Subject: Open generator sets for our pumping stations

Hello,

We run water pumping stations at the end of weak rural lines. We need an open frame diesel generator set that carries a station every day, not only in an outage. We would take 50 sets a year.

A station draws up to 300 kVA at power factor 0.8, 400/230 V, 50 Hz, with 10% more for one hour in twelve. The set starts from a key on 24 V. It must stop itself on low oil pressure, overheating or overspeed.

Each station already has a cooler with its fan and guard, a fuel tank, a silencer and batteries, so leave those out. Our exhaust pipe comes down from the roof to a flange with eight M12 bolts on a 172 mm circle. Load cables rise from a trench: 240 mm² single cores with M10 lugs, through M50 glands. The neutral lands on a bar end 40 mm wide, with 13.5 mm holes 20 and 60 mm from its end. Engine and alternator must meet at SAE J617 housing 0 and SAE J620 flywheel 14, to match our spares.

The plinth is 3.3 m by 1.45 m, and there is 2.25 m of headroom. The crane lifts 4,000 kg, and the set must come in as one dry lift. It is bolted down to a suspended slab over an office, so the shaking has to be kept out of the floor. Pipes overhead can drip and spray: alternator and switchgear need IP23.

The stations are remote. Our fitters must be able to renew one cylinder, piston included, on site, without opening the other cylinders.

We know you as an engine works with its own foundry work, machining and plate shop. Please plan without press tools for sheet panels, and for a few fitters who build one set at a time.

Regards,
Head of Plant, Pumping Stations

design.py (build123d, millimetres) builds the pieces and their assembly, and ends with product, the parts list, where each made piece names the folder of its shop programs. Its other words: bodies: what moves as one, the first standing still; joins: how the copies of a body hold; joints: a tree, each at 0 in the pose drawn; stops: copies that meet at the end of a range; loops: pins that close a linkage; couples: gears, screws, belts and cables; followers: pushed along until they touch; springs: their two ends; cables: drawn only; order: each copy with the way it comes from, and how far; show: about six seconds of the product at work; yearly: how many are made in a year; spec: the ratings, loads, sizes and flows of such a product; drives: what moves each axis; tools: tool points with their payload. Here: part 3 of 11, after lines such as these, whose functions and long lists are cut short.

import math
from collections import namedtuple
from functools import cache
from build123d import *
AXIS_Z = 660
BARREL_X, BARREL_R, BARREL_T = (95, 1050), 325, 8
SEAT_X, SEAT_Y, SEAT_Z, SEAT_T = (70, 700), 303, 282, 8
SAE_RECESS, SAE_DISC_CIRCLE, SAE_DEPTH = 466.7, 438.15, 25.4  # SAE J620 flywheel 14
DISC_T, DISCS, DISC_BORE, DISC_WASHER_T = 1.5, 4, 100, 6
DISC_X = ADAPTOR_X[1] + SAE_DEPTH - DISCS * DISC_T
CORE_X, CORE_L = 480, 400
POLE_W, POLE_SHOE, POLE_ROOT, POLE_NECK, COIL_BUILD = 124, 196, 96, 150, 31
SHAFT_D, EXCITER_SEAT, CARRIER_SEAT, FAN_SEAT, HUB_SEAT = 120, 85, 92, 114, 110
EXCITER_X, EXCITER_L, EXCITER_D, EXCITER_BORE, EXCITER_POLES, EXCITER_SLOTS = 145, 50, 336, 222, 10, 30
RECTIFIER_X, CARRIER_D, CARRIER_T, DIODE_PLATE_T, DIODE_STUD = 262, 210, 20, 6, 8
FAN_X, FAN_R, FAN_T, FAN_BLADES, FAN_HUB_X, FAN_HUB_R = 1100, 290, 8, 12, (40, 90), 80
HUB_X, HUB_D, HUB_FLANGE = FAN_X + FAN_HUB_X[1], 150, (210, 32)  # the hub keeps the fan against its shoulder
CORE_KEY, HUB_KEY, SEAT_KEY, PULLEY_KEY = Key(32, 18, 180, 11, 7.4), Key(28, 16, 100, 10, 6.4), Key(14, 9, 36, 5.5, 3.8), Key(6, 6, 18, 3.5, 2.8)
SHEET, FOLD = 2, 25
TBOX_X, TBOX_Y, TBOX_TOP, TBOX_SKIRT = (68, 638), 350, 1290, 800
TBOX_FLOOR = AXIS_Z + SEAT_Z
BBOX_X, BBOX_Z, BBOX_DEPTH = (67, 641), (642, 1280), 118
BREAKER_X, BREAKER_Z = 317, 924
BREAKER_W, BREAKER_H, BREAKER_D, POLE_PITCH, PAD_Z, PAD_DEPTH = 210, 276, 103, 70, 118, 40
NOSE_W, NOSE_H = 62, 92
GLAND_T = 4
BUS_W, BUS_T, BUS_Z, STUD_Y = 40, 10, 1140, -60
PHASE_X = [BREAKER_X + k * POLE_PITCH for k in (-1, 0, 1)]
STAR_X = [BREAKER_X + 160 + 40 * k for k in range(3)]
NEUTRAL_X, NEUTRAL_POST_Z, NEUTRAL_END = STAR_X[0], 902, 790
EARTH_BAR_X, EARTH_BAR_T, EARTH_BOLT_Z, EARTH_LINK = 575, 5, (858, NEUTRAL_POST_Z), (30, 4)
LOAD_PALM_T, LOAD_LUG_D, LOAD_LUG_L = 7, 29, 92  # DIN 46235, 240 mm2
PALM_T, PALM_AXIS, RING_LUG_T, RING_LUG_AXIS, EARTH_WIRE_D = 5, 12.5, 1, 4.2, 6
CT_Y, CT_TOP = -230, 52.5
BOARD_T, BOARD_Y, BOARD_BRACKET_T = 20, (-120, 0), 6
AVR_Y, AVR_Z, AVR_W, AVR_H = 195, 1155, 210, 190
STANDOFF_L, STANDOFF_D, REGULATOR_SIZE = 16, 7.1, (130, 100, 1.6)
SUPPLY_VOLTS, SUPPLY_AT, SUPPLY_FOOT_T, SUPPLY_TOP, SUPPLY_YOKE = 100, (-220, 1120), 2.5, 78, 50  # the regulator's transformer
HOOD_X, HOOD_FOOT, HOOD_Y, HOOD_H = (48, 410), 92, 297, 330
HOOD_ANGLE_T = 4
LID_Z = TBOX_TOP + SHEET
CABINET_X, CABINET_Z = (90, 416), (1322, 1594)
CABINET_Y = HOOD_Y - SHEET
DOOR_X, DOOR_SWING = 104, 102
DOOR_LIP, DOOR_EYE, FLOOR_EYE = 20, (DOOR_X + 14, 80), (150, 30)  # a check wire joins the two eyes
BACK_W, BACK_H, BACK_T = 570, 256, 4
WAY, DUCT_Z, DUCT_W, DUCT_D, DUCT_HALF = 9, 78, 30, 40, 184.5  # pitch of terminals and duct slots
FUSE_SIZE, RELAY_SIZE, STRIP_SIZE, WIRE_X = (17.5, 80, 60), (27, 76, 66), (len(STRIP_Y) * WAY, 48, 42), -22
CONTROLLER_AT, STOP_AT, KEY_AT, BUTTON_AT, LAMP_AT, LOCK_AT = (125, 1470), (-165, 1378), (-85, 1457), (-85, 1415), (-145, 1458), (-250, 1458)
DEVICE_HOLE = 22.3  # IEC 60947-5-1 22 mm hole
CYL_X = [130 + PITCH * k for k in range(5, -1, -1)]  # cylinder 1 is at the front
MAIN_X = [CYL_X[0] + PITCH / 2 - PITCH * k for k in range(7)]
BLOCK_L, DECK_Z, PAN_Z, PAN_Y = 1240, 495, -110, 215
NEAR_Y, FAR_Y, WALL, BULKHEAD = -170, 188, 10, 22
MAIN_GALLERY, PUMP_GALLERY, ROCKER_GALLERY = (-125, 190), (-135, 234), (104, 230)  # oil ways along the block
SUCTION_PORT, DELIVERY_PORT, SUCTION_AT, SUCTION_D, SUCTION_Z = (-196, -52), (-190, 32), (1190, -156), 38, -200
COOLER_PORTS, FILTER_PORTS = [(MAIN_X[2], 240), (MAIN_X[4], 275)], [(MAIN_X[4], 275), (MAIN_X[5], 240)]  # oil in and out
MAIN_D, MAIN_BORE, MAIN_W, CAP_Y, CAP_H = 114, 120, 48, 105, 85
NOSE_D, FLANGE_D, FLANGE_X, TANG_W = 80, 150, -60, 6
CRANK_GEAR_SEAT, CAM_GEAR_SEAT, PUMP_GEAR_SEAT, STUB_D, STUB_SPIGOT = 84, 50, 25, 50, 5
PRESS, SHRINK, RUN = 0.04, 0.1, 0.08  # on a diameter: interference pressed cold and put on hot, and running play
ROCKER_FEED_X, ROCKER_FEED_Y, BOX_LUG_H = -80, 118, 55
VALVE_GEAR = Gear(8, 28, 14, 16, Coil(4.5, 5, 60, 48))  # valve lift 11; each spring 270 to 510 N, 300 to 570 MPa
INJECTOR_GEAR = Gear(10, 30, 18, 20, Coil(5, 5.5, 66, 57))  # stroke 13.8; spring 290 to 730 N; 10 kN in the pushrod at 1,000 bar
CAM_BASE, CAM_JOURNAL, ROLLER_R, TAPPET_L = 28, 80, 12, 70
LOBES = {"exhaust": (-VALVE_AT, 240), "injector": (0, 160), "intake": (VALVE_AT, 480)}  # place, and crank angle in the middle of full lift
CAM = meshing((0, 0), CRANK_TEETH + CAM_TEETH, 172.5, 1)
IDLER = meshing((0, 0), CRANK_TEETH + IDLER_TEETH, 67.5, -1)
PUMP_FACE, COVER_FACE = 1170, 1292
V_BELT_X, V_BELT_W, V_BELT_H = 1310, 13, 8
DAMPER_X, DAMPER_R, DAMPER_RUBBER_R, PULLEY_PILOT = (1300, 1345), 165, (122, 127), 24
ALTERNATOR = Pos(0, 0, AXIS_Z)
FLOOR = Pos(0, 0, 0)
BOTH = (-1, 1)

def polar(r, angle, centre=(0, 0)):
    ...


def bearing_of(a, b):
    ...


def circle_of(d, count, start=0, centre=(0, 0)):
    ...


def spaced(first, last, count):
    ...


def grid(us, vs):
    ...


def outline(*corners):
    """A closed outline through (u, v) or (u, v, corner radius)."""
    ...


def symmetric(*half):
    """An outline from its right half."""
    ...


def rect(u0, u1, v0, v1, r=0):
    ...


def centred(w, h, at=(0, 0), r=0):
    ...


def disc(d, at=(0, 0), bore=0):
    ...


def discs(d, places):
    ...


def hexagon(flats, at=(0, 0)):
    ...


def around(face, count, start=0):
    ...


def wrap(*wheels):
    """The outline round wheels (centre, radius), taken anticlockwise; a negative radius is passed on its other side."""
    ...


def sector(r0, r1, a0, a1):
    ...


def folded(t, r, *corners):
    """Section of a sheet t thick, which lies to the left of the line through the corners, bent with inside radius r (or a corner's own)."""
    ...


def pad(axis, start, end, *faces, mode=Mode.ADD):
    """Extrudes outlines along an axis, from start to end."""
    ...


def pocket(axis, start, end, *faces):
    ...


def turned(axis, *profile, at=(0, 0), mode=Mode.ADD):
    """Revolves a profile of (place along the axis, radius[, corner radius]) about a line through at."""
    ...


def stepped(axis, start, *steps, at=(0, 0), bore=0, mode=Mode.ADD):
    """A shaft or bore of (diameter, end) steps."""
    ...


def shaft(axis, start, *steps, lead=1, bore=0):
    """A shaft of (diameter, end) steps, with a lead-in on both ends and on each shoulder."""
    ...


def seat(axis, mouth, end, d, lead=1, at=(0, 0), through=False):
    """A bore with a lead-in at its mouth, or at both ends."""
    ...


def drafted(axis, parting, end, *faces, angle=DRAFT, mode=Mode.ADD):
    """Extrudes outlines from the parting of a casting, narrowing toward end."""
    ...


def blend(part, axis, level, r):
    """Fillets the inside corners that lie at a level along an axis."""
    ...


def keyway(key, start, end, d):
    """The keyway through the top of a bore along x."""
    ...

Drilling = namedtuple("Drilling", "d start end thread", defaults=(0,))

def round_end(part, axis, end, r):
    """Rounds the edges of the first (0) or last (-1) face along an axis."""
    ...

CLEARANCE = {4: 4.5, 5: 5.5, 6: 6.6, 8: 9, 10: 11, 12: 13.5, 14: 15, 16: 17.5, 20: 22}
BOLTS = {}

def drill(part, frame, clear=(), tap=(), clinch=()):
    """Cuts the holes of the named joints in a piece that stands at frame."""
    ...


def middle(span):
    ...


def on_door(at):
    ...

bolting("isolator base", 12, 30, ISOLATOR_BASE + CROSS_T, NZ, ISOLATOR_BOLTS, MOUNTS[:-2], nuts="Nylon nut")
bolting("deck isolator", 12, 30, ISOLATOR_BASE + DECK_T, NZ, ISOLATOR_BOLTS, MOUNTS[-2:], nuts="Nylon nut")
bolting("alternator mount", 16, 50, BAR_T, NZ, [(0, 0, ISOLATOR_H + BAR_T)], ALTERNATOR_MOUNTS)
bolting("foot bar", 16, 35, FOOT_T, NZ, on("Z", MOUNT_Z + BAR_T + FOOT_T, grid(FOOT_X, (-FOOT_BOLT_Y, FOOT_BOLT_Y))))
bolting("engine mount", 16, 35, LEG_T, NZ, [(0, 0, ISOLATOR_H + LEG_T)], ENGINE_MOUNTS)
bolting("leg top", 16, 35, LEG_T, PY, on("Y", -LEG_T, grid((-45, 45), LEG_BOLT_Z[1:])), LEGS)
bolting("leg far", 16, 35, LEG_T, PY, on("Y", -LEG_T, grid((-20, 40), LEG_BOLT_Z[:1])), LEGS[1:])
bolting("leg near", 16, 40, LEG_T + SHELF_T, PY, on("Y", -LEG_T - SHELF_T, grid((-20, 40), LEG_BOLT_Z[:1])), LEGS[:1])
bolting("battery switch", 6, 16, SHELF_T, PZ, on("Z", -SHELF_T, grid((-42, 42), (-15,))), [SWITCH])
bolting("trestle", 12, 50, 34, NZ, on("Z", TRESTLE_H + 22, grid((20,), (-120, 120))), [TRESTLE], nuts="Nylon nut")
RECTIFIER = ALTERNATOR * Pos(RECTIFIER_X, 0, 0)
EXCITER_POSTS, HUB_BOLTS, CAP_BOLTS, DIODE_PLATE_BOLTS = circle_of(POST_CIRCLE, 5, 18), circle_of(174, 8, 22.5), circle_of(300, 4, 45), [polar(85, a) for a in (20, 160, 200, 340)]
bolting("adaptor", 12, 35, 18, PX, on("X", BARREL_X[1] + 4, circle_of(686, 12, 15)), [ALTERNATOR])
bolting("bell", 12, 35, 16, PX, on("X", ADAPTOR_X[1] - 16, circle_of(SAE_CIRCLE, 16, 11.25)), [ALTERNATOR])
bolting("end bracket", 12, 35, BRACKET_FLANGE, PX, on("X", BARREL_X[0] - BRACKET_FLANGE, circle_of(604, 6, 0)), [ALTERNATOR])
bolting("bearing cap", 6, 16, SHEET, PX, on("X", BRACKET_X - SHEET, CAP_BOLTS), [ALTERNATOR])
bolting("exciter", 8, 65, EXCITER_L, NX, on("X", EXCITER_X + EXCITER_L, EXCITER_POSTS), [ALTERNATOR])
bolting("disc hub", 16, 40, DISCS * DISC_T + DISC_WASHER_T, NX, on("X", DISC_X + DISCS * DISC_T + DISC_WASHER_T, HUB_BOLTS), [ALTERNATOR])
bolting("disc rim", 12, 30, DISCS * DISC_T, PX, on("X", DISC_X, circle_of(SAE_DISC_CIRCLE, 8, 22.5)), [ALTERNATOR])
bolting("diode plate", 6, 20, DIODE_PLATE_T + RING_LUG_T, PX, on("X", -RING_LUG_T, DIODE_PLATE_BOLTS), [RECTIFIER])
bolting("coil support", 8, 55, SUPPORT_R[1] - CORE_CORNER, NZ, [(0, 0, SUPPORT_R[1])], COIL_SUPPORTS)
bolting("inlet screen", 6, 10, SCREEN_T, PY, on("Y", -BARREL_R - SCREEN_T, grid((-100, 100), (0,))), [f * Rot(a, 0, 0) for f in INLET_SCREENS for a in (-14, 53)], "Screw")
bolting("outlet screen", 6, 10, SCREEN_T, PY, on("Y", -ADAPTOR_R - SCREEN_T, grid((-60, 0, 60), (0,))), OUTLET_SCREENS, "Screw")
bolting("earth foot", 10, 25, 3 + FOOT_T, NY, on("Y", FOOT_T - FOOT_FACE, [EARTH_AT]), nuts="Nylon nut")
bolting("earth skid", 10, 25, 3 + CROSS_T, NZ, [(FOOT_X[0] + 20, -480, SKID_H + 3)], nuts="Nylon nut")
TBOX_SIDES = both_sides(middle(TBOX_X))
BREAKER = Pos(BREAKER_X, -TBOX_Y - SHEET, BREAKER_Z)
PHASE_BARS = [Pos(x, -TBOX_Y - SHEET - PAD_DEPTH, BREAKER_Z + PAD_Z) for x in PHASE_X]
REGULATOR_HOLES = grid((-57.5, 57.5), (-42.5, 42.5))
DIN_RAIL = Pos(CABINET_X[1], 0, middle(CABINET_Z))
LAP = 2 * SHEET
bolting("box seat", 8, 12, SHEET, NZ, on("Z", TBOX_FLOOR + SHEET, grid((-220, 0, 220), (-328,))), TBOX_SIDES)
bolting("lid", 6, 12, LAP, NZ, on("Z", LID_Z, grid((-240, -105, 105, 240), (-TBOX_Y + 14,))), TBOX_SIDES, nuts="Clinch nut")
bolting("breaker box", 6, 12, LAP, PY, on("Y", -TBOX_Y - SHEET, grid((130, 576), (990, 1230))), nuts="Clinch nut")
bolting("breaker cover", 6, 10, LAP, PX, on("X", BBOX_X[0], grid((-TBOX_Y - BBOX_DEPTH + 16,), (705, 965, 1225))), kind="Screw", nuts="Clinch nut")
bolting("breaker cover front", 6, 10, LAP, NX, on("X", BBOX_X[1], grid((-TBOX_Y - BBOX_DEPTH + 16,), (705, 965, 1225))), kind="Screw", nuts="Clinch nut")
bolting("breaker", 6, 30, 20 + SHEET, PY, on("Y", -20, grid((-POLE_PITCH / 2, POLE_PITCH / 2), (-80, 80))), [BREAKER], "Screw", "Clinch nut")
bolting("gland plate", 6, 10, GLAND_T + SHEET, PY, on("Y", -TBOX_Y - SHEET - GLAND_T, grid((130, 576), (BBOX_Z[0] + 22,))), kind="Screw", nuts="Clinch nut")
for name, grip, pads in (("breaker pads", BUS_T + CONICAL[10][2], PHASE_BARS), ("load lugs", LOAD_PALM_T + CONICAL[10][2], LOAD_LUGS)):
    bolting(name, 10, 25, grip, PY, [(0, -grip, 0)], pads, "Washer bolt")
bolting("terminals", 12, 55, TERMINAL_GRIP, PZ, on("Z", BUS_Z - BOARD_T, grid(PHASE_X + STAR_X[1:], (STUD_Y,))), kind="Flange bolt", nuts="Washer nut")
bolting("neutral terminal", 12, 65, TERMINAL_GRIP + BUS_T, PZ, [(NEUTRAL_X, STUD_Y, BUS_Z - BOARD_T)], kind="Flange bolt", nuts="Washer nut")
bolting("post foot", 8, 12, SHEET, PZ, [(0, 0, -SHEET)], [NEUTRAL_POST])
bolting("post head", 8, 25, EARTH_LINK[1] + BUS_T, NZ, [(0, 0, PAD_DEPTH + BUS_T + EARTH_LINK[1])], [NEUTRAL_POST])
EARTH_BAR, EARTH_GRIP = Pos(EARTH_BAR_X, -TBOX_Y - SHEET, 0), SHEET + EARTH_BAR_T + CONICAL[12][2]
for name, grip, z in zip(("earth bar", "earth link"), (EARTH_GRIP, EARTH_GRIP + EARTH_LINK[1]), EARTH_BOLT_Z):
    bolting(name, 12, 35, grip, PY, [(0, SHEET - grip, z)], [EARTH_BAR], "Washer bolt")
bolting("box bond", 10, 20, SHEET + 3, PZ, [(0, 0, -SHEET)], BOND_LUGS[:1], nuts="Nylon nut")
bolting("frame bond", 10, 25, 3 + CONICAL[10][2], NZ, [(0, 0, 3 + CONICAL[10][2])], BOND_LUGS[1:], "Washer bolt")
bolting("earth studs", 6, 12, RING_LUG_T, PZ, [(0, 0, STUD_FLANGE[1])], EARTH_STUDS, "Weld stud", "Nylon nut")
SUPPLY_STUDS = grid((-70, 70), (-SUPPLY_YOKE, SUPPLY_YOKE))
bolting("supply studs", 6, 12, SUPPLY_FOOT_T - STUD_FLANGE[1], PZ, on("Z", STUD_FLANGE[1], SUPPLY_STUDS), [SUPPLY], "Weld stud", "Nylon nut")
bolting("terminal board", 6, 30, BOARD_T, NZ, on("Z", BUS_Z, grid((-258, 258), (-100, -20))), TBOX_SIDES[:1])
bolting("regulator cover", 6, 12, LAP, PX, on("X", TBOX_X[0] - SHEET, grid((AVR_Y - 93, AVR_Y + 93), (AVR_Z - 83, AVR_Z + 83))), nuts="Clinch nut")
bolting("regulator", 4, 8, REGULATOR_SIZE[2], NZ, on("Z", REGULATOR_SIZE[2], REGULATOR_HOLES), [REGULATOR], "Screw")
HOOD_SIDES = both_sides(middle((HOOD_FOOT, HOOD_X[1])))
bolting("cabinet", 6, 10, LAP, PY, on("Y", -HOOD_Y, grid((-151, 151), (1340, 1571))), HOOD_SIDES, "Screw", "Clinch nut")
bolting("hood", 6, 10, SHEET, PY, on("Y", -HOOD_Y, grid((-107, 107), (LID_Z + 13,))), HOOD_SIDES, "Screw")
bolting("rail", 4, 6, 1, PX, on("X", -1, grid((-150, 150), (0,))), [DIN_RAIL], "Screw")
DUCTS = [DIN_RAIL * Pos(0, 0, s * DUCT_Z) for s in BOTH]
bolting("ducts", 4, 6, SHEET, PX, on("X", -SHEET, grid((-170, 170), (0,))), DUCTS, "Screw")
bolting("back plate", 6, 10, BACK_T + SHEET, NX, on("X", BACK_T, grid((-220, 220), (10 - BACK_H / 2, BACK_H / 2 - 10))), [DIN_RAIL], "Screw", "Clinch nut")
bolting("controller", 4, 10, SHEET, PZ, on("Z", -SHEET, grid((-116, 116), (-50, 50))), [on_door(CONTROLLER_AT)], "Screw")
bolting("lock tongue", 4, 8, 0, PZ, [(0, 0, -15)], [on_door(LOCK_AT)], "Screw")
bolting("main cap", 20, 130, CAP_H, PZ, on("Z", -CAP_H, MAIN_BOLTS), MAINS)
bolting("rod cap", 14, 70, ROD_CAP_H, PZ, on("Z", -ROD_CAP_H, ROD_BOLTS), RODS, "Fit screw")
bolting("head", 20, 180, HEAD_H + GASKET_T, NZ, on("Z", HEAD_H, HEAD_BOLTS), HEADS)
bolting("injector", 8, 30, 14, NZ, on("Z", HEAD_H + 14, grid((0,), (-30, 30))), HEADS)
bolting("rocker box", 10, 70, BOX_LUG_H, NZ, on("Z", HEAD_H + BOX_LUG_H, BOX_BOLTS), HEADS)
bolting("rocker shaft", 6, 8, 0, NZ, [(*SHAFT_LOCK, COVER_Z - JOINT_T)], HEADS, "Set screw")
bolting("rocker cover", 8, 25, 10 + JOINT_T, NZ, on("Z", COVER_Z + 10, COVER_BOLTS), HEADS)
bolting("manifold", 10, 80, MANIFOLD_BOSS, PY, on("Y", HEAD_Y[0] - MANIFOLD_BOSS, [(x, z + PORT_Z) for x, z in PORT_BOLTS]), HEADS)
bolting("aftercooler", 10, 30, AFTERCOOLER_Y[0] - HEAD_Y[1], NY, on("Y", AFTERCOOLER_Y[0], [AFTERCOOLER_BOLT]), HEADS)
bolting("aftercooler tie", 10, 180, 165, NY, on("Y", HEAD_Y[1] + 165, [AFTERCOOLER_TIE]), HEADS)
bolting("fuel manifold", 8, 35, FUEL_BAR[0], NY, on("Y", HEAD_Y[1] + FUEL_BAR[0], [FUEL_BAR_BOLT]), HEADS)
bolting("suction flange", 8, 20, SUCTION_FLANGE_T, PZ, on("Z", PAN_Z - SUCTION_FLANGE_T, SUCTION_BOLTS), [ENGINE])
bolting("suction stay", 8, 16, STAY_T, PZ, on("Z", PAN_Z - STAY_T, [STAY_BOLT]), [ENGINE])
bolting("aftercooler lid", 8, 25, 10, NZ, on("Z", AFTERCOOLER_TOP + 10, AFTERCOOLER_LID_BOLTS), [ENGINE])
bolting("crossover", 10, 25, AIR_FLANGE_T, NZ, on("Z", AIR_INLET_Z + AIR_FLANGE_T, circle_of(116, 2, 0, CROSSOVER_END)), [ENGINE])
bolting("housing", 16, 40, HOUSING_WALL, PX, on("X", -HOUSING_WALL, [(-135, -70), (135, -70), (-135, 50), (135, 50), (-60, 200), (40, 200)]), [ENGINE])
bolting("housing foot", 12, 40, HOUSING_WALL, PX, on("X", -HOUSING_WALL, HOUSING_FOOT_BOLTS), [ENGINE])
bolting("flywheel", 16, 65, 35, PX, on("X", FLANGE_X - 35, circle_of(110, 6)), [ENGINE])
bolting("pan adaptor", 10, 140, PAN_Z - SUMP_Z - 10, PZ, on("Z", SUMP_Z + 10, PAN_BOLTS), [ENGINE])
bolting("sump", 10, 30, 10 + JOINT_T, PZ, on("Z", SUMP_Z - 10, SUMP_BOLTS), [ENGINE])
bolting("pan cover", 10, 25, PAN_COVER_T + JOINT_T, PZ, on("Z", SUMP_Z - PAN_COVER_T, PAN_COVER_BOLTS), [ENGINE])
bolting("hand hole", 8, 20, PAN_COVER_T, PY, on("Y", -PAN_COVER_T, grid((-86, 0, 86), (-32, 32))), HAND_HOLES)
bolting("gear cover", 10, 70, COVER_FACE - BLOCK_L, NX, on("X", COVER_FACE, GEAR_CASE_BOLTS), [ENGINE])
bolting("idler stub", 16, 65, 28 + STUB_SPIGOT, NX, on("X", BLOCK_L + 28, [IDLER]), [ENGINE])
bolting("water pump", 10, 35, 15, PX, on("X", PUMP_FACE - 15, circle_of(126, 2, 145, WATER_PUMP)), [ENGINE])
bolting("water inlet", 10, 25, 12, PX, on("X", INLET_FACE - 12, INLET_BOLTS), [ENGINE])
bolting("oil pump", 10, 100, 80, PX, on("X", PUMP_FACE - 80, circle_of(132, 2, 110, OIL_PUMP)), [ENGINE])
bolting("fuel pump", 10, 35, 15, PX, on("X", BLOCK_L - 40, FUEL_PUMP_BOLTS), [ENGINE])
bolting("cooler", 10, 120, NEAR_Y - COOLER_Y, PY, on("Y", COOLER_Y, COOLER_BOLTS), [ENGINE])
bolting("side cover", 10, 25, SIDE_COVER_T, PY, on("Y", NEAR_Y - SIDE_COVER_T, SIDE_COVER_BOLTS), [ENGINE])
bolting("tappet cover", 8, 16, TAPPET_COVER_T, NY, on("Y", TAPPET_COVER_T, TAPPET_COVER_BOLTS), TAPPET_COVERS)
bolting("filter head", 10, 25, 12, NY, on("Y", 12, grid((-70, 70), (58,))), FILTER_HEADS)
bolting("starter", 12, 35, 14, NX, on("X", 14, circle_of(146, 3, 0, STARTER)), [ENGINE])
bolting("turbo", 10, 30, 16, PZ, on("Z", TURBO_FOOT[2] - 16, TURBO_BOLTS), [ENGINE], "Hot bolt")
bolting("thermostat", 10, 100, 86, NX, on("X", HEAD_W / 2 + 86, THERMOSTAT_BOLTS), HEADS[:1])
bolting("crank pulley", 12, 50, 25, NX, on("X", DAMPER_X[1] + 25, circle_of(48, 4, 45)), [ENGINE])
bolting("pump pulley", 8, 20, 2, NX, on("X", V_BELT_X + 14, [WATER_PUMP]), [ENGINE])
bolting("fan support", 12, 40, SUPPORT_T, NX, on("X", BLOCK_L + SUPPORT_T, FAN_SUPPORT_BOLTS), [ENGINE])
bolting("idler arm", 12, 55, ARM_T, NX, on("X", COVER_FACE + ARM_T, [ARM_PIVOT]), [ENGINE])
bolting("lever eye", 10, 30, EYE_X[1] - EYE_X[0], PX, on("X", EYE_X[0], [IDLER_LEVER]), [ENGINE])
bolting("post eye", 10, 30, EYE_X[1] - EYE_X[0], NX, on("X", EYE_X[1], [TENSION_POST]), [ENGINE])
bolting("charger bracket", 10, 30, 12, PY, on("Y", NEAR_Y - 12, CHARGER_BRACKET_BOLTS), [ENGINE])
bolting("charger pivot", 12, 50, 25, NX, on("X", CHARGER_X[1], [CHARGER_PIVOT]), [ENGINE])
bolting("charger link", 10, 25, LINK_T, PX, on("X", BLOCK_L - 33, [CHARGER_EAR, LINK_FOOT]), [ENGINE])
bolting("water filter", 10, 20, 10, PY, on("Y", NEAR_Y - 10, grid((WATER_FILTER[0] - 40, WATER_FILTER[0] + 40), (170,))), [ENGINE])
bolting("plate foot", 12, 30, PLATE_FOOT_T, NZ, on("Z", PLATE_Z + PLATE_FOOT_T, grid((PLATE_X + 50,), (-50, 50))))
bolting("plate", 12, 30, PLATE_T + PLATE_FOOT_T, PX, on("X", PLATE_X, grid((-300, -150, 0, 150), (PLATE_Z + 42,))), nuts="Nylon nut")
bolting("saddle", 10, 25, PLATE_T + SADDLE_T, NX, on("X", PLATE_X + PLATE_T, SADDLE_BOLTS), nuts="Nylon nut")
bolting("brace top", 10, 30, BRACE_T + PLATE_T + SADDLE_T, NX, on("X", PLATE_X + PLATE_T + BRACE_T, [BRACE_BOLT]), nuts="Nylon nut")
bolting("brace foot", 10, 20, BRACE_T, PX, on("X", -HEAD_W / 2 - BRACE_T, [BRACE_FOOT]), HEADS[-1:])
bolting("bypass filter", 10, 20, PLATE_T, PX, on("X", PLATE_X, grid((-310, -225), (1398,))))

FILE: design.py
def make_field_coil():
    with BuildPart() as part:
        pad("Z", POLE_ROOT, POLE_NECK, centred(CORE_L + 2 * COIL_BUILD + 12, POLE_W + 2 * COIL_BUILD, r=COIL_BUILD + 6))
        chamfer(part.faces().sort_by(Axis.Z)[0].edges(), 4)  # the outer layers step back from the supports' bolts
        pocket("Z", POLE_ROOT, POLE_NECK, centred(CORE_L + 12, POLE_W, r=6))
    return part.part


def make_exciter_stator():
    with BuildPart() as part:
        pad("X", 0, EXCITER_L, disc(EXCITER_D, bore=296), *around(rect(100, 152, -17, 17), EXCITER_POLES))
        pocket("X", 0, EXCITER_L, disc(EXCITER_BORE))
        pocket("X", 0, EXCITER_L, *discs(8.4, EXCITER_POSTS))  # close holes, which keep the air gap even
    return part.part


def make_exciter_field():
    """One wire, wound from pole to pole."""
    with BuildPart() as coil:
        pad("Y", 112, 143, centred(EXCITER_L + 32, 60, r=16))
        pocket("Y", 112, 143, centred(EXCITER_L + 6, 34, r=3))
    with BuildPart() as part:
        for s in BOTH:
            pad("X", s * (EXCITER_L / 2 + 10), s * (EXCITER_L / 2 + 16), disc(262, bore=252))  # the laced crossings
        add([coil.part.rotate(Axis.X, 360 * k / EXCITER_POLES) for k in range(EXCITER_POLES)])
    return part.part


def exciter_slots(liner=0):
    return around(rect(84 + liner, 106 - liner, liner - 4, 4 - liner), EXCITER_SLOTS)


def make_exciter_rotor():
    with BuildPart() as part:
        pad("X", 0, EXCITER_L, disc(EXCITER_BORE - 2, bore=EXCITER_SEAT))
        pocket("X", 0, EXCITER_L, *exciter_slots())
        pocket("X", 0, EXCITER_L, *around(rect(104, 112, -1.25, 1.25), EXCITER_SLOTS))
        keyway(SEAT_KEY, 0, EXCITER_L, EXCITER_SEAT)
    return part.part


def make_exciter_winding():
    with BuildPart() as part:
        for face, s in ((0, -1), (EXCITER_L, 1)):
            turned("X", (face + s * 6, 82), (face + s * 24, 82, 6), (face + s * 24, 107, 6), (face + s * 6, 107))
        pad("X", -6, EXCITER_L + 6, *exciter_slots(0.02))
    return part.part


DIODES = [polar(80, a + turn) for turn in (0, 180) for a in (55, 90, 125)]
FIELD_LEADS = circle_of(136, 2, 38)


def make_rectifier_carrier():
    span = DIODE_PLATE_T, DIODE_PLATE_T + CARRIER_T
    with BuildPart() as part:
        pad("X", *span, disc(CARRIER_D))
        seat("X", *span[::-1], CARRIER_SEAT)
        pocket("X", *span, *discs(16, DIODES), *discs(8, FIELD_LEADS), *discs(6, DIODE_PLATE_BOLTS))
    return part.part


def make_diode_plate():  # heat sink and direct-current pole of three diodes
    with BuildPart() as part:
        pad("X", 0, DIODE_PLATE_T, sector(58, 102, 8, 172))
        pocket("X", 0, DIODE_PLATE_T, *discs(DIODE_STUD, DIODES[:3]))
        drill(part, RECTIFIER, ["diode plate"])
    return part.part


def make_varistor():  # its tabs lie on the two diode plates
    y, z = DIODE_PLATE_BOLTS[0]
    with BuildPart() as part:
        pad("X", -RING_LUG_T, 0, wrap(((y, -z), 7), ((y, z), 7)))
        pad("X", -9, 0, disc(22, (y, 0)))
        drill(part, RECTIFIER, ["diode plate"])
    return part.part


def make_diode():
    with BuildPart() as part:
        pad("Z", 0, 5, hexagon(17))
        stepped("Z", -11, (DIODE_STUD, 1), (14, 10), (4, 14))
    return part.part


def fan_body(part):
    nose, back = FAN_HUB_X
    turned("X", (nose, FAN_SEAT / 2 - 2), (nose, FAN_HUB_R), (back - FAN_T, FAN_HUB_R + 4, 10), (back - FAN_T, FAN_R), (back, FAN_R), (back, FAN_SEAT / 2 - 2))
    drafted("X", back - FAN_T, 0, *around(wrap(((179, 0), 4.5), ((280, 0), 4.5)), FAN_BLADES))
    blend(part, "X", back - FAN_T, 3)


def make_alternator_fan():
    with BuildPart() as part:
        fan_body(part)
        seat("X", *FAN_HUB_X, FAN_SEAT, through=True)
        keyway(SEAT_KEY, *FAN_HUB_X, FAN_SEAT)
    return part.part


def make_coupling_hub():
    with BuildPart() as part:
        shaft("X", HUB_X, (HUB_D, DISC_X - HUB_FLANGE[1]), (HUB_FLANGE[0], DISC_X))
        seat("X", HUB_X, DISC_X, HUB_SEAT, 0.5, through=True)
        keyway(HUB_KEY, HUB_X, DISC_X, HUB_SEAT)
        pocket("X", DISC_X - HUB_FLANGE[1], DISC_X, *discs(16, HUB_BOLTS))
    return part.part


def make_coupling_disc():  # SAE 14 disc
    with BuildPart() as part:
        pad("X", 0, DISC_T, disc(SAE_RECESS - 0.1, bore=DISC_BORE))
        drill(part, ALTERNATOR * Pos(DISC_X, 0, 0), ["disc hub", "disc rim"])
    return part.part


def make_disc_washer():
    with BuildPart() as part:
        pad("X", 0, DISC_WASHER_T, disc(HUB_FLANGE[0], bore=DISC_BORE))
        drill(part, ALTERNATOR * Pos(DISC_X + DISCS * DISC_T, 0, 0), ["disc hub"])
    return part.part


def make_key(w, h, length, *_):
    """DIN 6885 A parallel key."""
    with BuildPart() as part:
        pad("Z", 0, h, wrap(*[((s * (length - w) / 2, 0), w / 2) for s in BOTH]))
    return part.part


def keyed(key, x, d):
    return Pos(x, 0, d / 2 - key.shaft)


# ================================================================ terminal box, breaker box and controls
TBOX_HALF = (TBOX_X[1] - TBOX_X[0]) / 2
BUS_WINDOW = (PHASE_X[0] - 50, NEUTRAL_X + 50, BUS_Z - 35, BUS_Z + 100)
HARNESS_HOLE, METERING_HOLE, HARNESS_EXIT, GROMMET_HOLE = (390, 240), (390, -240), (280, 1000), 25.3


def terminal_end(x, cut_out):
    pad("X", x, x + SHEET, rect(-TBOX_Y, TBOX_Y, TBOX_SKIRT, TBOX_TOP))
    pocket("X", x, x + SHEET, disc(cut_out, (0, AXIS_Z)))


def make_terminal_rear():
    with BuildPart() as part:
        terminal_end(TBOX_X[0], 580)
        pocket("X", TBOX_X[0], TBOX_X[0] + SHEET, centred(AVR_W - 50, AVR_H - 50, (AVR_Y, AVR_Z), 8), *[wrap((at, 16), ((at[0], at[1] - 60), 16)) for at in circle_of(604, 6, 0, (0, AXIS_Z))[1:3]])
        drill(part, FLOOR, clinch=["regulator cover"])
    return part.part


def make_terminal_front():
    with BuildPart() as part:
        terminal_end(TBOX_X[1] - SHEET, 2 * BARREL_R + 2)
        pocket("X", TBOX_X[1] - SHEET, TBOX_X[1], *[rect(s * (SEAT_Y - SEAT_T - 1), s * TBOX_Y, TBOX_SKIRT, TBOX_FLOOR) for s in BOTH], disc(GROMMET_HOLE, HARNESS_EXIT))
        drill(part, FLOOR, ["box bond"])
    return part.part


def terminal_side():
    pad("X", SHEET - TBOX_HALF, TBOX_HALF - SHEET, folded(SHEET, SHEET, (FOLD - TBOX_Y, TBOX_TOP), (-TBOX_Y, TBOX_TOP), (-TBOX_Y, TBOX_FLOOR), (38 - TBOX_Y, TBOX_FLOOR)))


def make_terminal_near_side():
    with BuildPart() as part:
        terminal_side()
        shift = middle(TBOX_X)
        pocket("Y", -TBOX_Y, SHEET - TBOX_Y, rect(BUS_WINDOW[0] - shift, BUS_WINDOW[1] - shift, BREAKER_Z + 60, BUS_WINDOW[3], 8))
        drill(part, TBOX_SIDES[0], ["box seat"], clinch=["lid", "breaker box"])
    return part.part


def make_terminal_far_side():
    with BuildPart() as part:
        terminal_side()
        drill(part, TBOX_SIDES[1], ["box seat"], clinch=["lid"])
    return part.part


def make_terminal_lid():
    edge = TBOX_HALF + 2 * SHEET + 0.5
    with BuildPart() as part:
        pad("Y", -TBOX_Y - 4, TBOX_Y + 4, folded(SHEET, SHEET, (edge, LID_Z - 12), (edge, LID_Z), (-edge, LID_Z), (-edge, LID_Z - 12)))
        pocket("Z", TBOX_TOP, LID_Z, *[disc(GROMMET_HOLE, (x - middle(TBOX_X), y)) for x, y in (HARNESS_HOLE, METERING_HOLE)])
        drill(part, TBOX_SIDES[0], ["lid"])
    return part.part


def make_board_bracket():
    with BuildPart() as part:
        pad("Y", -60, 60, folded(BOARD_BRACKET_T, BOARD_BRACKET_T, (40, 0), (0, 0), (0, -40)))
        pocket("Z", -BOARD_BRACKET_T, 0, *discs(BOLTS["terminal board"].d, grid((TBOX_HALF - SHEET - 258,), (-40, 40))))
    return part.part


def make_terminal_board():
    with BuildPart() as part:
        pad("Z", BUS_Z - BOARD_T, BUS_Z, rect(10 - TBOX_HALF, TBOX_HALF - 10, *BOARD_Y))
        drill(part, TBOX_SIDES[0], ["terminals", "neutral terminal", "terminal board"])
    return part.part


BUS_BEND = BUS_T + 5


def bus_bar(low, level=BUS_Z):
    """A bar that rises from low, beside the breaker's pad, and runs in over the terminal board."""
    start = PHASE_BARS[0].position
    pad("X", -BUS_W / 2, BUS_W / 2, folded(BUS_T, BUS_BEND, (0, low), (0, level - start.Z), (STUD_Y + 20 - start.Y, level - start.Z)))


def make_phase_bar():
    with BuildPart() as part:
        bus_bar(-15)
        drill(part, PHASE_BARS[0], ["terminals", "breaker pads"])
    return part.part


NEUTRAL_BAR = Pos(NEUTRAL_X - PHASE_X[0], 0, 0) * PHASE_BARS[0]


def make_neutral_bar():  # bar end 40
    low = NEUTRAL_END - NEUTRAL_BAR.position.Z
    with BuildPart() as part:
        bus_bar(low, BUS_Z + BUS_T)
        pocket("Y", -BUS_T, 0, *discs(13.5, [(0, low + 20), (0, low + 60)]))
        drill(part, NEUTRAL_BAR, ["neutral terminal", "post head"])
    return part.part


def make_star_bar():
    with BuildPart() as part:
        pad("Z", BUS_Z, BUS_Z + BUS_T, rect(STAR_X[0] - 20, STAR_X[-1] + 20, STUD_Y - BUS_W / 2, STUD_Y + BUS_W / 2))
        drill(part, FLOOR, ["terminals", "neutral terminal"])
    return part.part


def make_neutral_post():
    with BuildPart() as part:
        stepped("Z", 0, (32, PAD_DEPTH))
        pad("Z", 12, PAD_DEPTH - 12, hexagon(40))
        for z in (0, PAD_DEPTH - 14):
            pocket("Z", z, z + 14, disc(8))
    return part.part


def make_stator_lug():
    """Tubular lug, M12, 150 mm2."""
    with BuildPart() as part:
        pad("Z", 0, PALM_T, outline((-16, -15, 14), (32, -15, 5), (32, 15, 5), (-16, 15, 14)))
        pad("X", 24, 68, disc(23, (0, PALM_AXIS)))
        pocket("X", 34, 68, disc(17, (0, PALM_AXIS)))
        pocket("Z", 0, PALM_T, disc(13))
    return part.part


def make_ring_terminal():
    with BuildPart() as part:
        pad("Z", 0, RING_LUG_T, wrap(((0, 0), 6), ((12, 0), 2.5)))
        pad("X", 10, 24, disc(EARTH_WIRE_D + 2, (0, RING_LUG_AXIS)))
        pocket("X", 15, 24, disc(EARTH_WIRE_D, (0, RING_LUG_AXIS)))
        pocket("Z", 0, RING_LUG_T, disc(6.4))
    return part.part


def make_load_lug():  # lug M10
    """Bolted straight to the breaker's pad, for the installer to crimp; its barrel ends 68 over its gland."""
    axis = (0, -LOAD_LUG_D / 2)
    with BuildPart() as part:
        pad("Y", -LOAD_PALM_T, 0, symmetric((12, -34), (20, -22, 5), (20, 17, 16)))
        pad("Z", -LOAD_LUG_L, -28, disc(LOAD_LUG_D, axis))
        pocket("Z", -LOAD_LUG_L, -40, disc(21.5, axis))
        pocket("Y", -LOAD_PALM_T, 0, disc(10.5))
    return part.part

def make_earth_block():
    """Welded to the alternator's frame; the earth bar's bolts clamp the breaker box to it."""
    with BuildPart() as part:
        pad("Y", SHEET, SHEET + TBOX_Y - SEAT_Y, centred(BUS_W, 80, (0, middle(EARTH_BOLT_Z))))
        drill(part, EARTH_BAR, tap=["earth bar", "earth link"])
    return part.part


def make_earth_bar():
    """Its cranked end takes the lug of the outgoing protective conductor, on an M12 bolt."""
    crank, end = EARTH_BOLT_Z[0] - 32, NEUTRAL_END - 20
    with BuildPart() as part:
        pad("X", -BUS_W / 2, BUS_W / 2, folded(EARTH_BAR_T, EARTH_BAR_T, (-PAD_DEPTH, end), (-PAD_DEPTH, crank), (0, crank), (0, EARTH_BOLT_Z[1] + 20)))
        pocket("Y", -PAD_DEPTH - EARTH_BAR_T, -PAD_DEPTH, disc(CLEARANCE[12], (0, end + 20)))
        drill(part, EARTH_BAR, ["earth bar", "earth link"])
    return part.part


def make_earth_link():
    """Earths the star point; it is taken out where the site earths the neutral elsewhere."""
    (width, t), post, face = EARTH_LINK, NEUTRAL_X - EARTH_BAR_X, -PAD_DEPTH - BUS_T
    with BuildPart() as part:
        pad("Z", NEUTRAL_POST_Z - width / 2, NEUTRAL_POST_Z + width / 2, folded(t, t, (16, -EARTH_BAR_T), (post / 2, -EARTH_BAR_T), (post / 2, face), (post - 16, face)))
        drill(part, EARTH_BAR, ["earth link", "post head"])
    return part.part


def make_current_transformer():  # window 40.5 x 10.5
    with BuildPart() as part:
        pad("Y", -15, 15, rect(-34, 34, CT_TOP - 89, CT_TOP, 4))
        pad("Z", CT_TOP, CT_TOP + 4, *discs(8, grid((-12, 12), (0,))))  # secondary terminals
        pocket("Y", -15, 15, centred(BUS_W + 0.5, BUS_T + 0.5))
        pad("Z", BUS_T / 2, BUS_T, disc(5))  # clamping screw
        pad("Z", -BUS_T, -BUS_T / 2, centred(20, 30))
    return part.part


def make_supply_transformer():  # three coils on a 3UI 75 core
    with BuildPart() as part:
        pad("Z", 0, SUPPLY_FOOT_T, *[centred(160, 24, (0, s * SUPPLY_YOKE), 4) for s in BOTH])
        pad("Z", SUPPLY_FOOT_T, 16, *[centred(120, 20, (0, s * SUPPLY_YOKE)) for s in BOTH])
        pad("Z", 16, 56, centred(125, 125))
        pad("Y", -36, 36, *[centred(48, 66, (x, 36), 12) for x in (-50, 0, 50)])
        pad("Z", 56, SUPPLY_TOP, centred(90, 16, (0, SUPPLY_YOKE)))  # terminals
        pad("Z", 56, SUPPLY_TOP + 8, *[centred(8, 40, (x, SUPPLY_YOKE - 27)) for x in (-35, -25, -15)])  # carriers of the primary fuses
        pocket("Z", 0, SUPPLY_FOOT_T, *discs(8, SUPPLY_STUDS))
    return part.part


def make_regulator_cover():
    with BuildPart() as part:
        pad("X", TBOX_X[0] - SHEET, TBOX_X[0], centred(AVR_W, AVR_H, (AVR_Y, AVR_Z), 8))
        pocket("X", TBOX_X[0] - SHEET, TBOX_X[0], *[disc(STANDOFF_D, (AVR_Y + y, AVR_Z + z)) for y, z in REGULATOR_HOLES])
        drill(part, FLOOR, ["regulator cover"])
    return part.part


def make_regulator_board():
    with BuildPart() as part:
        pad("Z", 0, REGULATOR_SIZE[2], centred(*REGULATOR_SIZE[:2]))
        pocket("Z", 0, REGULATOR_SIZE[2], *discs(4.3, REGULATOR_HOLES))
    return part.part


BBOX_FRONT = -TBOX_Y - BBOX_DEPTH


def make_breaker_box():
    x0, x1, front = BBOX_X[0] + SHEET, BBOX_X[1] - SHEET, BBOX_FRONT + 2 * SHEET
    with BuildPart() as part:
        pad("Z", *BBOX_Z, folded(SHEET, SHEET, (x1, front), (x1, -TBOX_Y), (x0, -TBOX_Y), (x0, front)))
        pocket("Y", -TBOX_Y - SHEET, -TBOX_Y, rect(*BUS_WINDOW, 8))
        drill(part, FLOOR, ["breaker box", "post foot", "earth bar", "earth link"], clinch=["breaker cover", "breaker cover front", "breaker", "gland plate"])
    return part.part


def make_breaker_box_top():
    x0, x1, back = BBOX_X[0] + LAP, BBOX_X[1] - LAP, -TBOX_Y - SHEET
    with BuildPart() as part:
        pad("Z", 0, SHEET, outline((x0, BBOX_FRONT + SHEET), (x1, BBOX_FRONT + SHEET), (x1, back, 3), (x0, back, 3)))
    return part.part


# Each gland lies straight under its lug: three phases, neutral and protective conductor
GLAND_HOLES = [(x, -TBOX_Y - SHEET - PAD_DEPTH - bar - LOAD_LUG_D / 2) for x, bar in (*grid(PHASE_X, (0,)), (NEUTRAL_X, BUS_T), (EARTH_BAR_X, EARTH_BAR_T))]


def make_gland_plate():  # gland holes M50; aluminium, so that no steel rings one phase
    back = -TBOX_Y - SHEET
    with BuildPart() as part:
        pad("X", BBOX_X[0] + 3 * SHEET, BBOX_X[1] - 3 * SHEET, folded(GLAND_T, GLAND_T, (BBOX_FRONT + SHEET, 0), (back, 0), (back, 34)))
        pocket("Z", 0, GLAND_T, *discs(50.3, GLAND_HOLES))
        drill(part, Pos(0, 0, BBOX_Z[0]), ["gland plate"])
    return part.part


def make_blanking_plug():
    with BuildPart() as part:
        turned("Z", (-2, 0), (-2, 28), (0, 28), (0, 25.1), (GLAND_T, 25.1), (GLAND_T, 25.6), (8, 24.5), (8, 23.5), (-0.5, 23.5), (-0.5, 0))
    return part.part


def make_breaker_cover():
    with BuildPart() as part:
        pad("Z", *BBOX_Z, folded(SHEET, SHEET, (BBOX_X[0], BBOX_FRONT + 28), (BBOX_X[0], BBOX_FRONT), (BBOX_X[1], BBOX_FRONT), (BBOX_X[1], BBOX_FRONT + 28)))
        pocket("Y", BBOX_FRONT, BBOX_FRONT + SHEET, centred(NOSE_W + 2, NOSE_H + 2, (BREAKER_X, BREAKER_Z), 4))
        drill(part, FLOOR, ["breaker cover", "breaker cover front"])
    return part.part


BREAKER_PADS = grid((-POLE_PITCH, 0, POLE_PITCH), (-PAD_Z, PAD_Z))
TOGGLE_PIVOT, TOGGLE_SWING = 85, 40
BARRIER_T, BARRIER_TONGUE, BARRIER_DEPTH = 3, (-85, -25), 18


def make_breaker():
    with BuildPart() as part:
        pad("Y", -BREAKER_D, 0, centred(BREAKER_W, BREAKER_H, r=4))
        pad("Y", SHEET - BBOX_DEPTH - 1, -BREAKER_D, centred(NOSE_W, NOSE_H, r=3))
        pocket("Y", -BREAKER_D, 10 - PAD_DEPTH, *[centred(BUS_W + 6, 42, at) for at in BREAKER_PADS])
        pocket("Y", -BREAKER_D, -20, *discs(14, grid((-POLE_PITCH / 2, POLE_PITCH / 2), (-80, 80))), *discs(11, BREAKER_PADS))
        for s in BOTH:
            pocket("Z", s * (BREAKER_H / 2 - BARRIER_DEPTH), s * BREAKER_H / 2, *[rect(x - (BARRIER_T - RUN) / 2, x + (BARRIER_T - RUN) / 2, *BARRIER_TONGUE) for x in (-POLE_PITCH / 2, POLE_PITCH / 2)])
        lever = rect(-60, 0, -7, 7)
        pocket("X", -20.2, 20.2, *[f.moved(Pos(-TOGGLE_PIVOT, 0)) for f in (disc(24.2), *(lever.rotate(Axis.Z, a * TOGGLE_SWING / 2) for a in (-1, 0, 1)))])
        drill(part, BREAKER, ["breaker"])
    return part.part


def make_breaker_pad():
    with BuildPart() as part:
        pad("Y", 0, 10, centred(BUS_W + 6, 36))
        pocket("Y", 0, 10, disc(10))
    return part.part


def make_phase_barrier():
    with BuildPart() as part:
        pad("X", -BARRIER_T / 2, BARRIER_T / 2, outline((-4, 0), (-4, 90, 8), (3 - BREAKER_D, 90, 8), (3 - BREAKER_D, 0)), rect(*BARRIER_TONGUE, -BARRIER_DEPTH, 0))
    return part.part


def make_breaker_toggle():
    with BuildPart() as part:
        pad("X", -20, 20, disc(24), outline((0, -7), (0, 7), (-68, 7, 3), (-68, -7, 3)))
    return part.part


def make_hood():
    top = LID_Z + HOOD_H
    with BuildPart() as part:
        pad("X", *HOOD_X, folded(SHEET, SHEET, (HOOD_Y, LID_Z), (HOOD_Y, top), (-HOOD_Y, top), (-HOOD_Y, LID_Z)))
        pocket("Y", -HOOD_Y, HOOD_Y, outline((HOOD_X[0], top - 8), (HOOD_X[0], LID_Z), (HOOD_FOOT, LID_Z), (HOOD_FOOT, LID_Z + 45)))
        drill(part, FLOOR, ["cabinet", "hood"])
    return part.part


def make_hood_angle():
    with BuildPart() as part:
        pad("X", -150, 150, folded(HOOD_ANGLE_T, HOOD_ANGLE_T, (-CABINET_Y, LID_Z + FOLD), (-CABINET_Y, LID_Z), (FOLD - CABINET_Y, LID_Z)))
        drill(part, HOOD_SIDES[0], tap=["hood"])
    return part.part


def make_cabinet():
    with BuildPart() as part:
        pad("Z", *CABINET_Z, folded(SHEET, SHEET, (CABINET_X[0], -CABINET_Y), (CABINET_X[1], -CABINET_Y), (CABINET_X[1], CABINET_Y), (CABINET_X[0], CABINET_Y)))
        pocket("X", CABINET_X[1] - SHEET, CABINET_X[1], centred(BACK_W - 24, BACK_H - 46, (0, middle(CABINET_Z)), 8))
        drill(part, FLOOR, clinch=["cabinet", "back plate"])
    return part.part


def make_back_plate():
    with BuildPart() as part:
        pad("X", 0, BACK_T, centred(BACK_W, BACK_H, r=6))
        drill(part, DIN_RAIL, ["back plate"], ["rail", "ducts"])
    return part.part


CABINET_IN = CABINET_Y - SHEET


def make_cabinet_top():
    with BuildPart() as part:
        pad("Y", -CABINET_IN, CABINET_IN, folded(SHEET, SHEET, (DOOR_X, LID_Z + HOOD_H - 6), (DOOR_X, CABINET_Z[1] - SHEET), (CABINET_X[1] - LAP, CABINET_Z[1] - SHEET)))
    return part.part


def make_cabinet_floor():
    with BuildPart() as part:
        pad("Y", -CABINET_IN, CABINET_IN, folded(SHEET, SHEET, (CABINET_X[1] - LAP, CABINET_Z[0] + SHEET), (HOOD_FOOT + 4, CABINET_Z[0] + SHEET), (HOOD_FOOT + 4, LID_Z + 1)))
        pocket("Z", CABINET_Z[0], CABINET_Z[0] + SHEET, *discs(GROMMET_HOLE, (HARNESS_HOLE, METERING_HOLE)), disc(3, FLOOR_EYE))
    return part.part


DOOR_Y, DOOR_Z = CABINET_IN - 12, (CABINET_Z[0] + 5, CABINET_Z[1] - 5)
HINGE_AT = (DOOR_X - 5, DOOR_Y - 2)
HINGES = [Pos(*HINGE_AT, z) for z in (1385, 1525)]


def make_control_door():
    with BuildPart() as part:
        pad("Y", -DOOR_Y, DOOR_Y, folded(SHEET, SHEET, (DOOR_X + DOOR_LIP, DOOR_Z[1]), (DOOR_X, DOOR_Z[1]), (DOOR_X, DOOR_Z[0]), (DOOR_X + DOOR_LIP, DOOR_Z[0])))
        pocket("Z", DOOR_Z[0], DOOR_Z[0] + SHEET, disc(3, DOOR_EYE))
        pocket("X", DOOR_X, DOOR_X + SHEET, centred(220.4, 140.4, CONTROLLER_AT), *discs(DEVICE_HOLE, (STOP_AT, KEY_AT, BUTTON_AT, LAMP_AT, LOCK_AT)))
        drill(part, FLOOR, ["controller"])
    return part.part


def make_door_stop():
    face, bottom, top = DOOR_X + SHEET, LOCK_AT[1] - 60, LOCK_AT[1] + 60
    with BuildPart() as part:
        pad("Y", -CABINET_IN, 22 - CABINET_IN, folded(SHEET, SHEET, (face + 60, top), (face, top), (face, bottom), (face + 60, bottom)))
    return part.part


def make_hinge_pin():
    """The cabinet's half of a weld-on hinge."""
    with BuildPart() as part:
        stepped("Z", -25, (10, -12), (5, 12.2), (10, 25))
        for z in (-25, 12.2):
            pad("Z", z, z + 12.8, rect(-2, 2, 0, CABINET_IN - HINGE_AT[1]))
    return part.part


def make_hinge_leaf():
    with BuildPart() as part:
        pad("Z", -12, 12, disc(10), rect(2, 5, -16, 0))
        pocket("Z", -12, 12, disc(5.1))
    return part.part


def make_controller():
    with BuildPart() as part:
        pad("Z", 0, 12, centred(245, 162, r=10))
        round_end(part, "Z", -1, 4)
        pad("Z", -45, 0, centred(220, 140))
        pad("Z", -55, -45, *[centred(180, 12, (0, s * 55)) for s in BOTH])  # plug-in terminals
        pocket("Z", 11, 12, centred(130, 62, (0, 32), 3))  # display
        pad("Z", 12, 13.5, *discs(18, grid(spaced(-80, 80, 5), (-52,))), *discs(14, grid((-95, 95), (10, 50))), disc(18, (0, -18)))  # keys
        drill(part, on_door(CONTROLLER_AT), tap=["controller"])
    return part.part


def panel_device(collar):
    """Body of a 22 mm device with its contact block behind the door."""
    stepped("Z", -47, (20, -12), (22, 0), (29.5, collar))


def make_stop_button():
    with BuildPart() as part:
        panel_device(11)
        pad("Z", 0, 1, disc(60))
        pocket("Z", -3, 11, disc(16.2))
        pocket("Z", -3, 4, disc(19))
    return part.part


def make_stop_button_head():
    with BuildPart() as part:
        turned("Z", (2, 0), (2, 9.3), (4, 9.3), (4, 8), (20, 8), (24, 20), (37, 20, 6), (39, 0))
    return part.part


def make_key_switch():
    with BuildPart() as part:
        panel_device(14)
        pad("X", -1.2, 1.2, rect(-11, 11, 13, 36, 5))
    return part.part


def make_push_button():
    with BuildPart() as part:
        panel_device(11)
        pad("Z", 11, 14, disc(22))
    return part.part


def make_pilot_lamp():
    with BuildPart() as part:
        panel_device(4)
        turned("Z", (4, 0), (4, 11), (13, 11, 6), (13, 0))
    return part.part


def make_door_lock():
    with BuildPart() as part:
        stepped("Z", -12, (22, 0), (28, 4), bore=12.1)
    return part.part


def make_lock_barrel():
    with BuildPart() as part:
        stepped("Z", -12.1, (12, 4.1), (16, 6))
        pad("Z", -15, -12, centred(6, 6))
        pocket("Z", 2, 6, centred(2, 8))
        drill(part, on_door(LOCK_AT), tap=["lock tongue"])
    return part.part


def make_lock_tongue():
    with BuildPart() as part:
        pad("Y", -8, 8, outline((-9, -15), (24, -15), (24, -7), (34, -7), (34, -LAP), (21.5, -LAP), (21.5, -12.1), (-9, -12.1)))
        pocket("X", 21.5, 34, *[outline((s * 2, -LAP), (s * 8, -LAP), (s * 8, -LAP - 1.5)) for s in BOTH])  # ramps, which draw the door home
        pocket("Z", -15, -12, centred(6, 6))
    return part.part


def make_din_rail():  # EN 60715 35 x 7.5
    with BuildPart() as part:
        pad("Y", -180, 180, folded(1, 0.8, (-6.5, -17.5), (-6.5, -13.5), (0, -13.5), (0, 13.5), (-6.5, 13.5), (-6.5, 17.5)))
        drill(part, DIN_RAIL, ["rail"])
    return part.part


def make_rail_device(width, height, depth):  # DIN foot
    ways = max(int(width // WAY), 1)
    terminals = [WAY * (k - (ways - 1) / 2) for k in range(ways)]
    with BuildPart() as part:
        pad("Y", -width / 2, width / 2, rect(-7.5 - depth * 0.7, -3.5, -height / 2, height / 2), rect(-7.5 - depth, -7.5, -height / 4, height / 4))
        pocket("Y", -width, width, rect(-7.5, -6.4, -17.6, 17.6), rect(-7.5, 0, -17, 17))
        for s in BOTH:
            pocket("Z", s * (height / 2 - 5), s * height / 2, *discs(4, grid((WIRE_X,), terminals)))  # wire entries
        pocket("X", -7.5 - depth, -4.5 - depth * 0.7, *discs(5, grid(terminals, (6 - height / 2, height / 2 - 6))))  # clamping screws
    return part.part


def make_wiring_duct():
    half = DUCT_W / 2
    with BuildPart() as part:
        pad("Y", -DUCT_HALF, DUCT_HALF, rect(-DUCT_D, 0, -half, half))
        pocket("Y", -DUCT_HALF, DUCT_HALF, rect(1.5 - DUCT_D, -SHEET, 1.5 - half, half - 1.5), rect(-DUCT_D, -SHEET, -7, 7))
        pocket("Z", -half, half, *[rect(-DUCT_D, -10, WAY * k - 2, WAY * k + 2) for k in range(-18, 19)])
        drill(part, DUCTS[0], ["ducts"])
    return part.part


def make_grommet():
    with BuildPart() as part:
        stepped("Z", -2, (29, 0), (GROMMET_HOLE, SHEET), (32, SHEET + 3), bore=16)
    return part.part


# ================================================================ engine: block and crank train
BULKHEADS = sorted(MAIN_X)
GEARS = {"exhaust": VALVE_GEAR, "injector": INJECTOR_GEAR, "intake": VALVE_GEAR}
TAPPET_BORES = {gear.tappet_d: [x + LOBES[kind][0] for x in CYL_X for kind in LOBES if GEARS[kind] == gear] for gear in (VALVE_GEAR, INJECTOR_GEAR)}
DRAIN_AT, DRAIN_FACE, DRAIN_THREAD = (652, -54), NEAR_Y - 14, 30
OIL_SENDER_AT, TURBO_FEED_AT, JACKET_OUTLET = (MAIN_X[1], ROCKER_GALLERY[1]), (MAIN_X[1], MAIN_GALLERY[1]), (-20, 442)
JET_AT, JET_Z = (23, -120), 166  # piston cooling jets, from each cylinder's axis
TAPPET_KEY_D, TAPPET_KEY_Z, TAPPET_PLAY = 8, 240, 0.05  # groove that keeps a tappet from turning
CAM_BORE, PUMP_PILOT, RISER_AT, IDLER_FEED = CAM_JOURNAL + 5, 92, (1200, -184), (1210, -130)
FUEL_PILOT = 155  # passes the fuel pump with its gear on
# Oil, 3.5 bar: pump, riser, pump gallery, cooler, across to the filters, back to the main gallery; from there to bearings, jets and idler,
# and by the rocker gallery to the heads
PLUGGED_WAYS = [
    Drilling(20, (*RISER_AT, 270), (*RISER_AT, DELIVERY_PORT[1] - 5), 24),
    Drilling(18, (RISER_AT[0], -216, PUMP_GALLERY[1]), (RISER_AT[0], *PUMP_GALLERY), 24),
    Drilling(20, (BLOCK_L, *PUMP_GALLERY), (COOLER_PORTS[0][0] - 12, *PUMP_GALLERY), 24),
    Drilling(22, (BLOCK_L, *MAIN_GALLERY), (MAIN_X[-1] - 8, *MAIN_GALLERY), 24),
    Drilling(12, (BLOCK_L, *ROCKER_GALLERY), (CYL_X[-1] + ROCKER_FEED_X - 5, *ROCKER_GALLERY), 16),
    Drilling(7, (*IDLER_FEED, PAN_Z), (*IDLER_FEED, MAIN_GALLERY[1]), 10),
]
FILTER_RETURN = Drilling(20, (FILTER_PORTS[1][0], FAR_Y, FILTER_PORTS[1][1]), (FILTER_PORTS[1][0], *MAIN_GALLERY))
OIL_WAYS = PLUGGED_WAYS + [
    Drilling(22, (PUMP_FACE, *DELIVERY_PORT), (RISER_AT[0] + 4, *DELIVERY_PORT)),
    Drilling(19, *[(COOLER_PORTS[0][0], y, COOLER_PORTS[0][1]) for y in (NEAR_Y, PUMP_GALLERY[0])]),
    Drilling(20, *[(COOLER_PORTS[1][0], y, COOLER_PORTS[1][1]) for y in (NEAR_Y, FAR_Y + 1)]),
    FILTER_RETURN,
    Drilling(6, (BLOCK_L - STUB_SPIGOT, IDLER_FEED[1], IDLER[1]), (*IDLER_FEED, IDLER[1])),
    Drilling(6, (OIL_SENDER_AT[0], FAR_Y, OIL_SENDER_AT[1]), (OIL_SENDER_AT[0], *ROCKER_GALLERY), 14),
    Drilling(7, (TURBO_FEED_AT[0], NEAR_Y, TURBO_FEED_AT[1]), (TURBO_FEED_AT[0], *MAIN_GALLERY), 10),
    *[Drilling(d, (x, *polar(MAIN_BORE / 2, bearing_of((0, 0), to))), (x, *to)) for x in MAIN_X for d, to in ((10, MAIN_GALLERY), (6, CAM))],
    *[Drilling(6, (x + JET_AT[0], JET_AT[1], JET_Z), (x + JET_AT[0], JET_AT[1], MAIN_GALLERY[1]), 10) for x in CYL_X],
    *[Drilling(6, (x + ROCKER_FEED_X, ROCKER_GALLERY[0], DECK_Z), (x + ROCKER_FEED_X, *ROCKER_GALLERY)) for x in CYL_X],
]
DAMPER_BORE, PUMP_PULLEY_BORE, PUMP_PULLEY_X = NOSE_D - 2, 20, (V_BELT_X - 12, V_BELT_X + 12)
DAMPER_KEY, PUMP_KEY = (SEAT_KEY, middle(DAMPER_X), DAMPER_BORE), (PULLEY_KEY, V_BELT_X, PUMP_PULLEY_BORE)
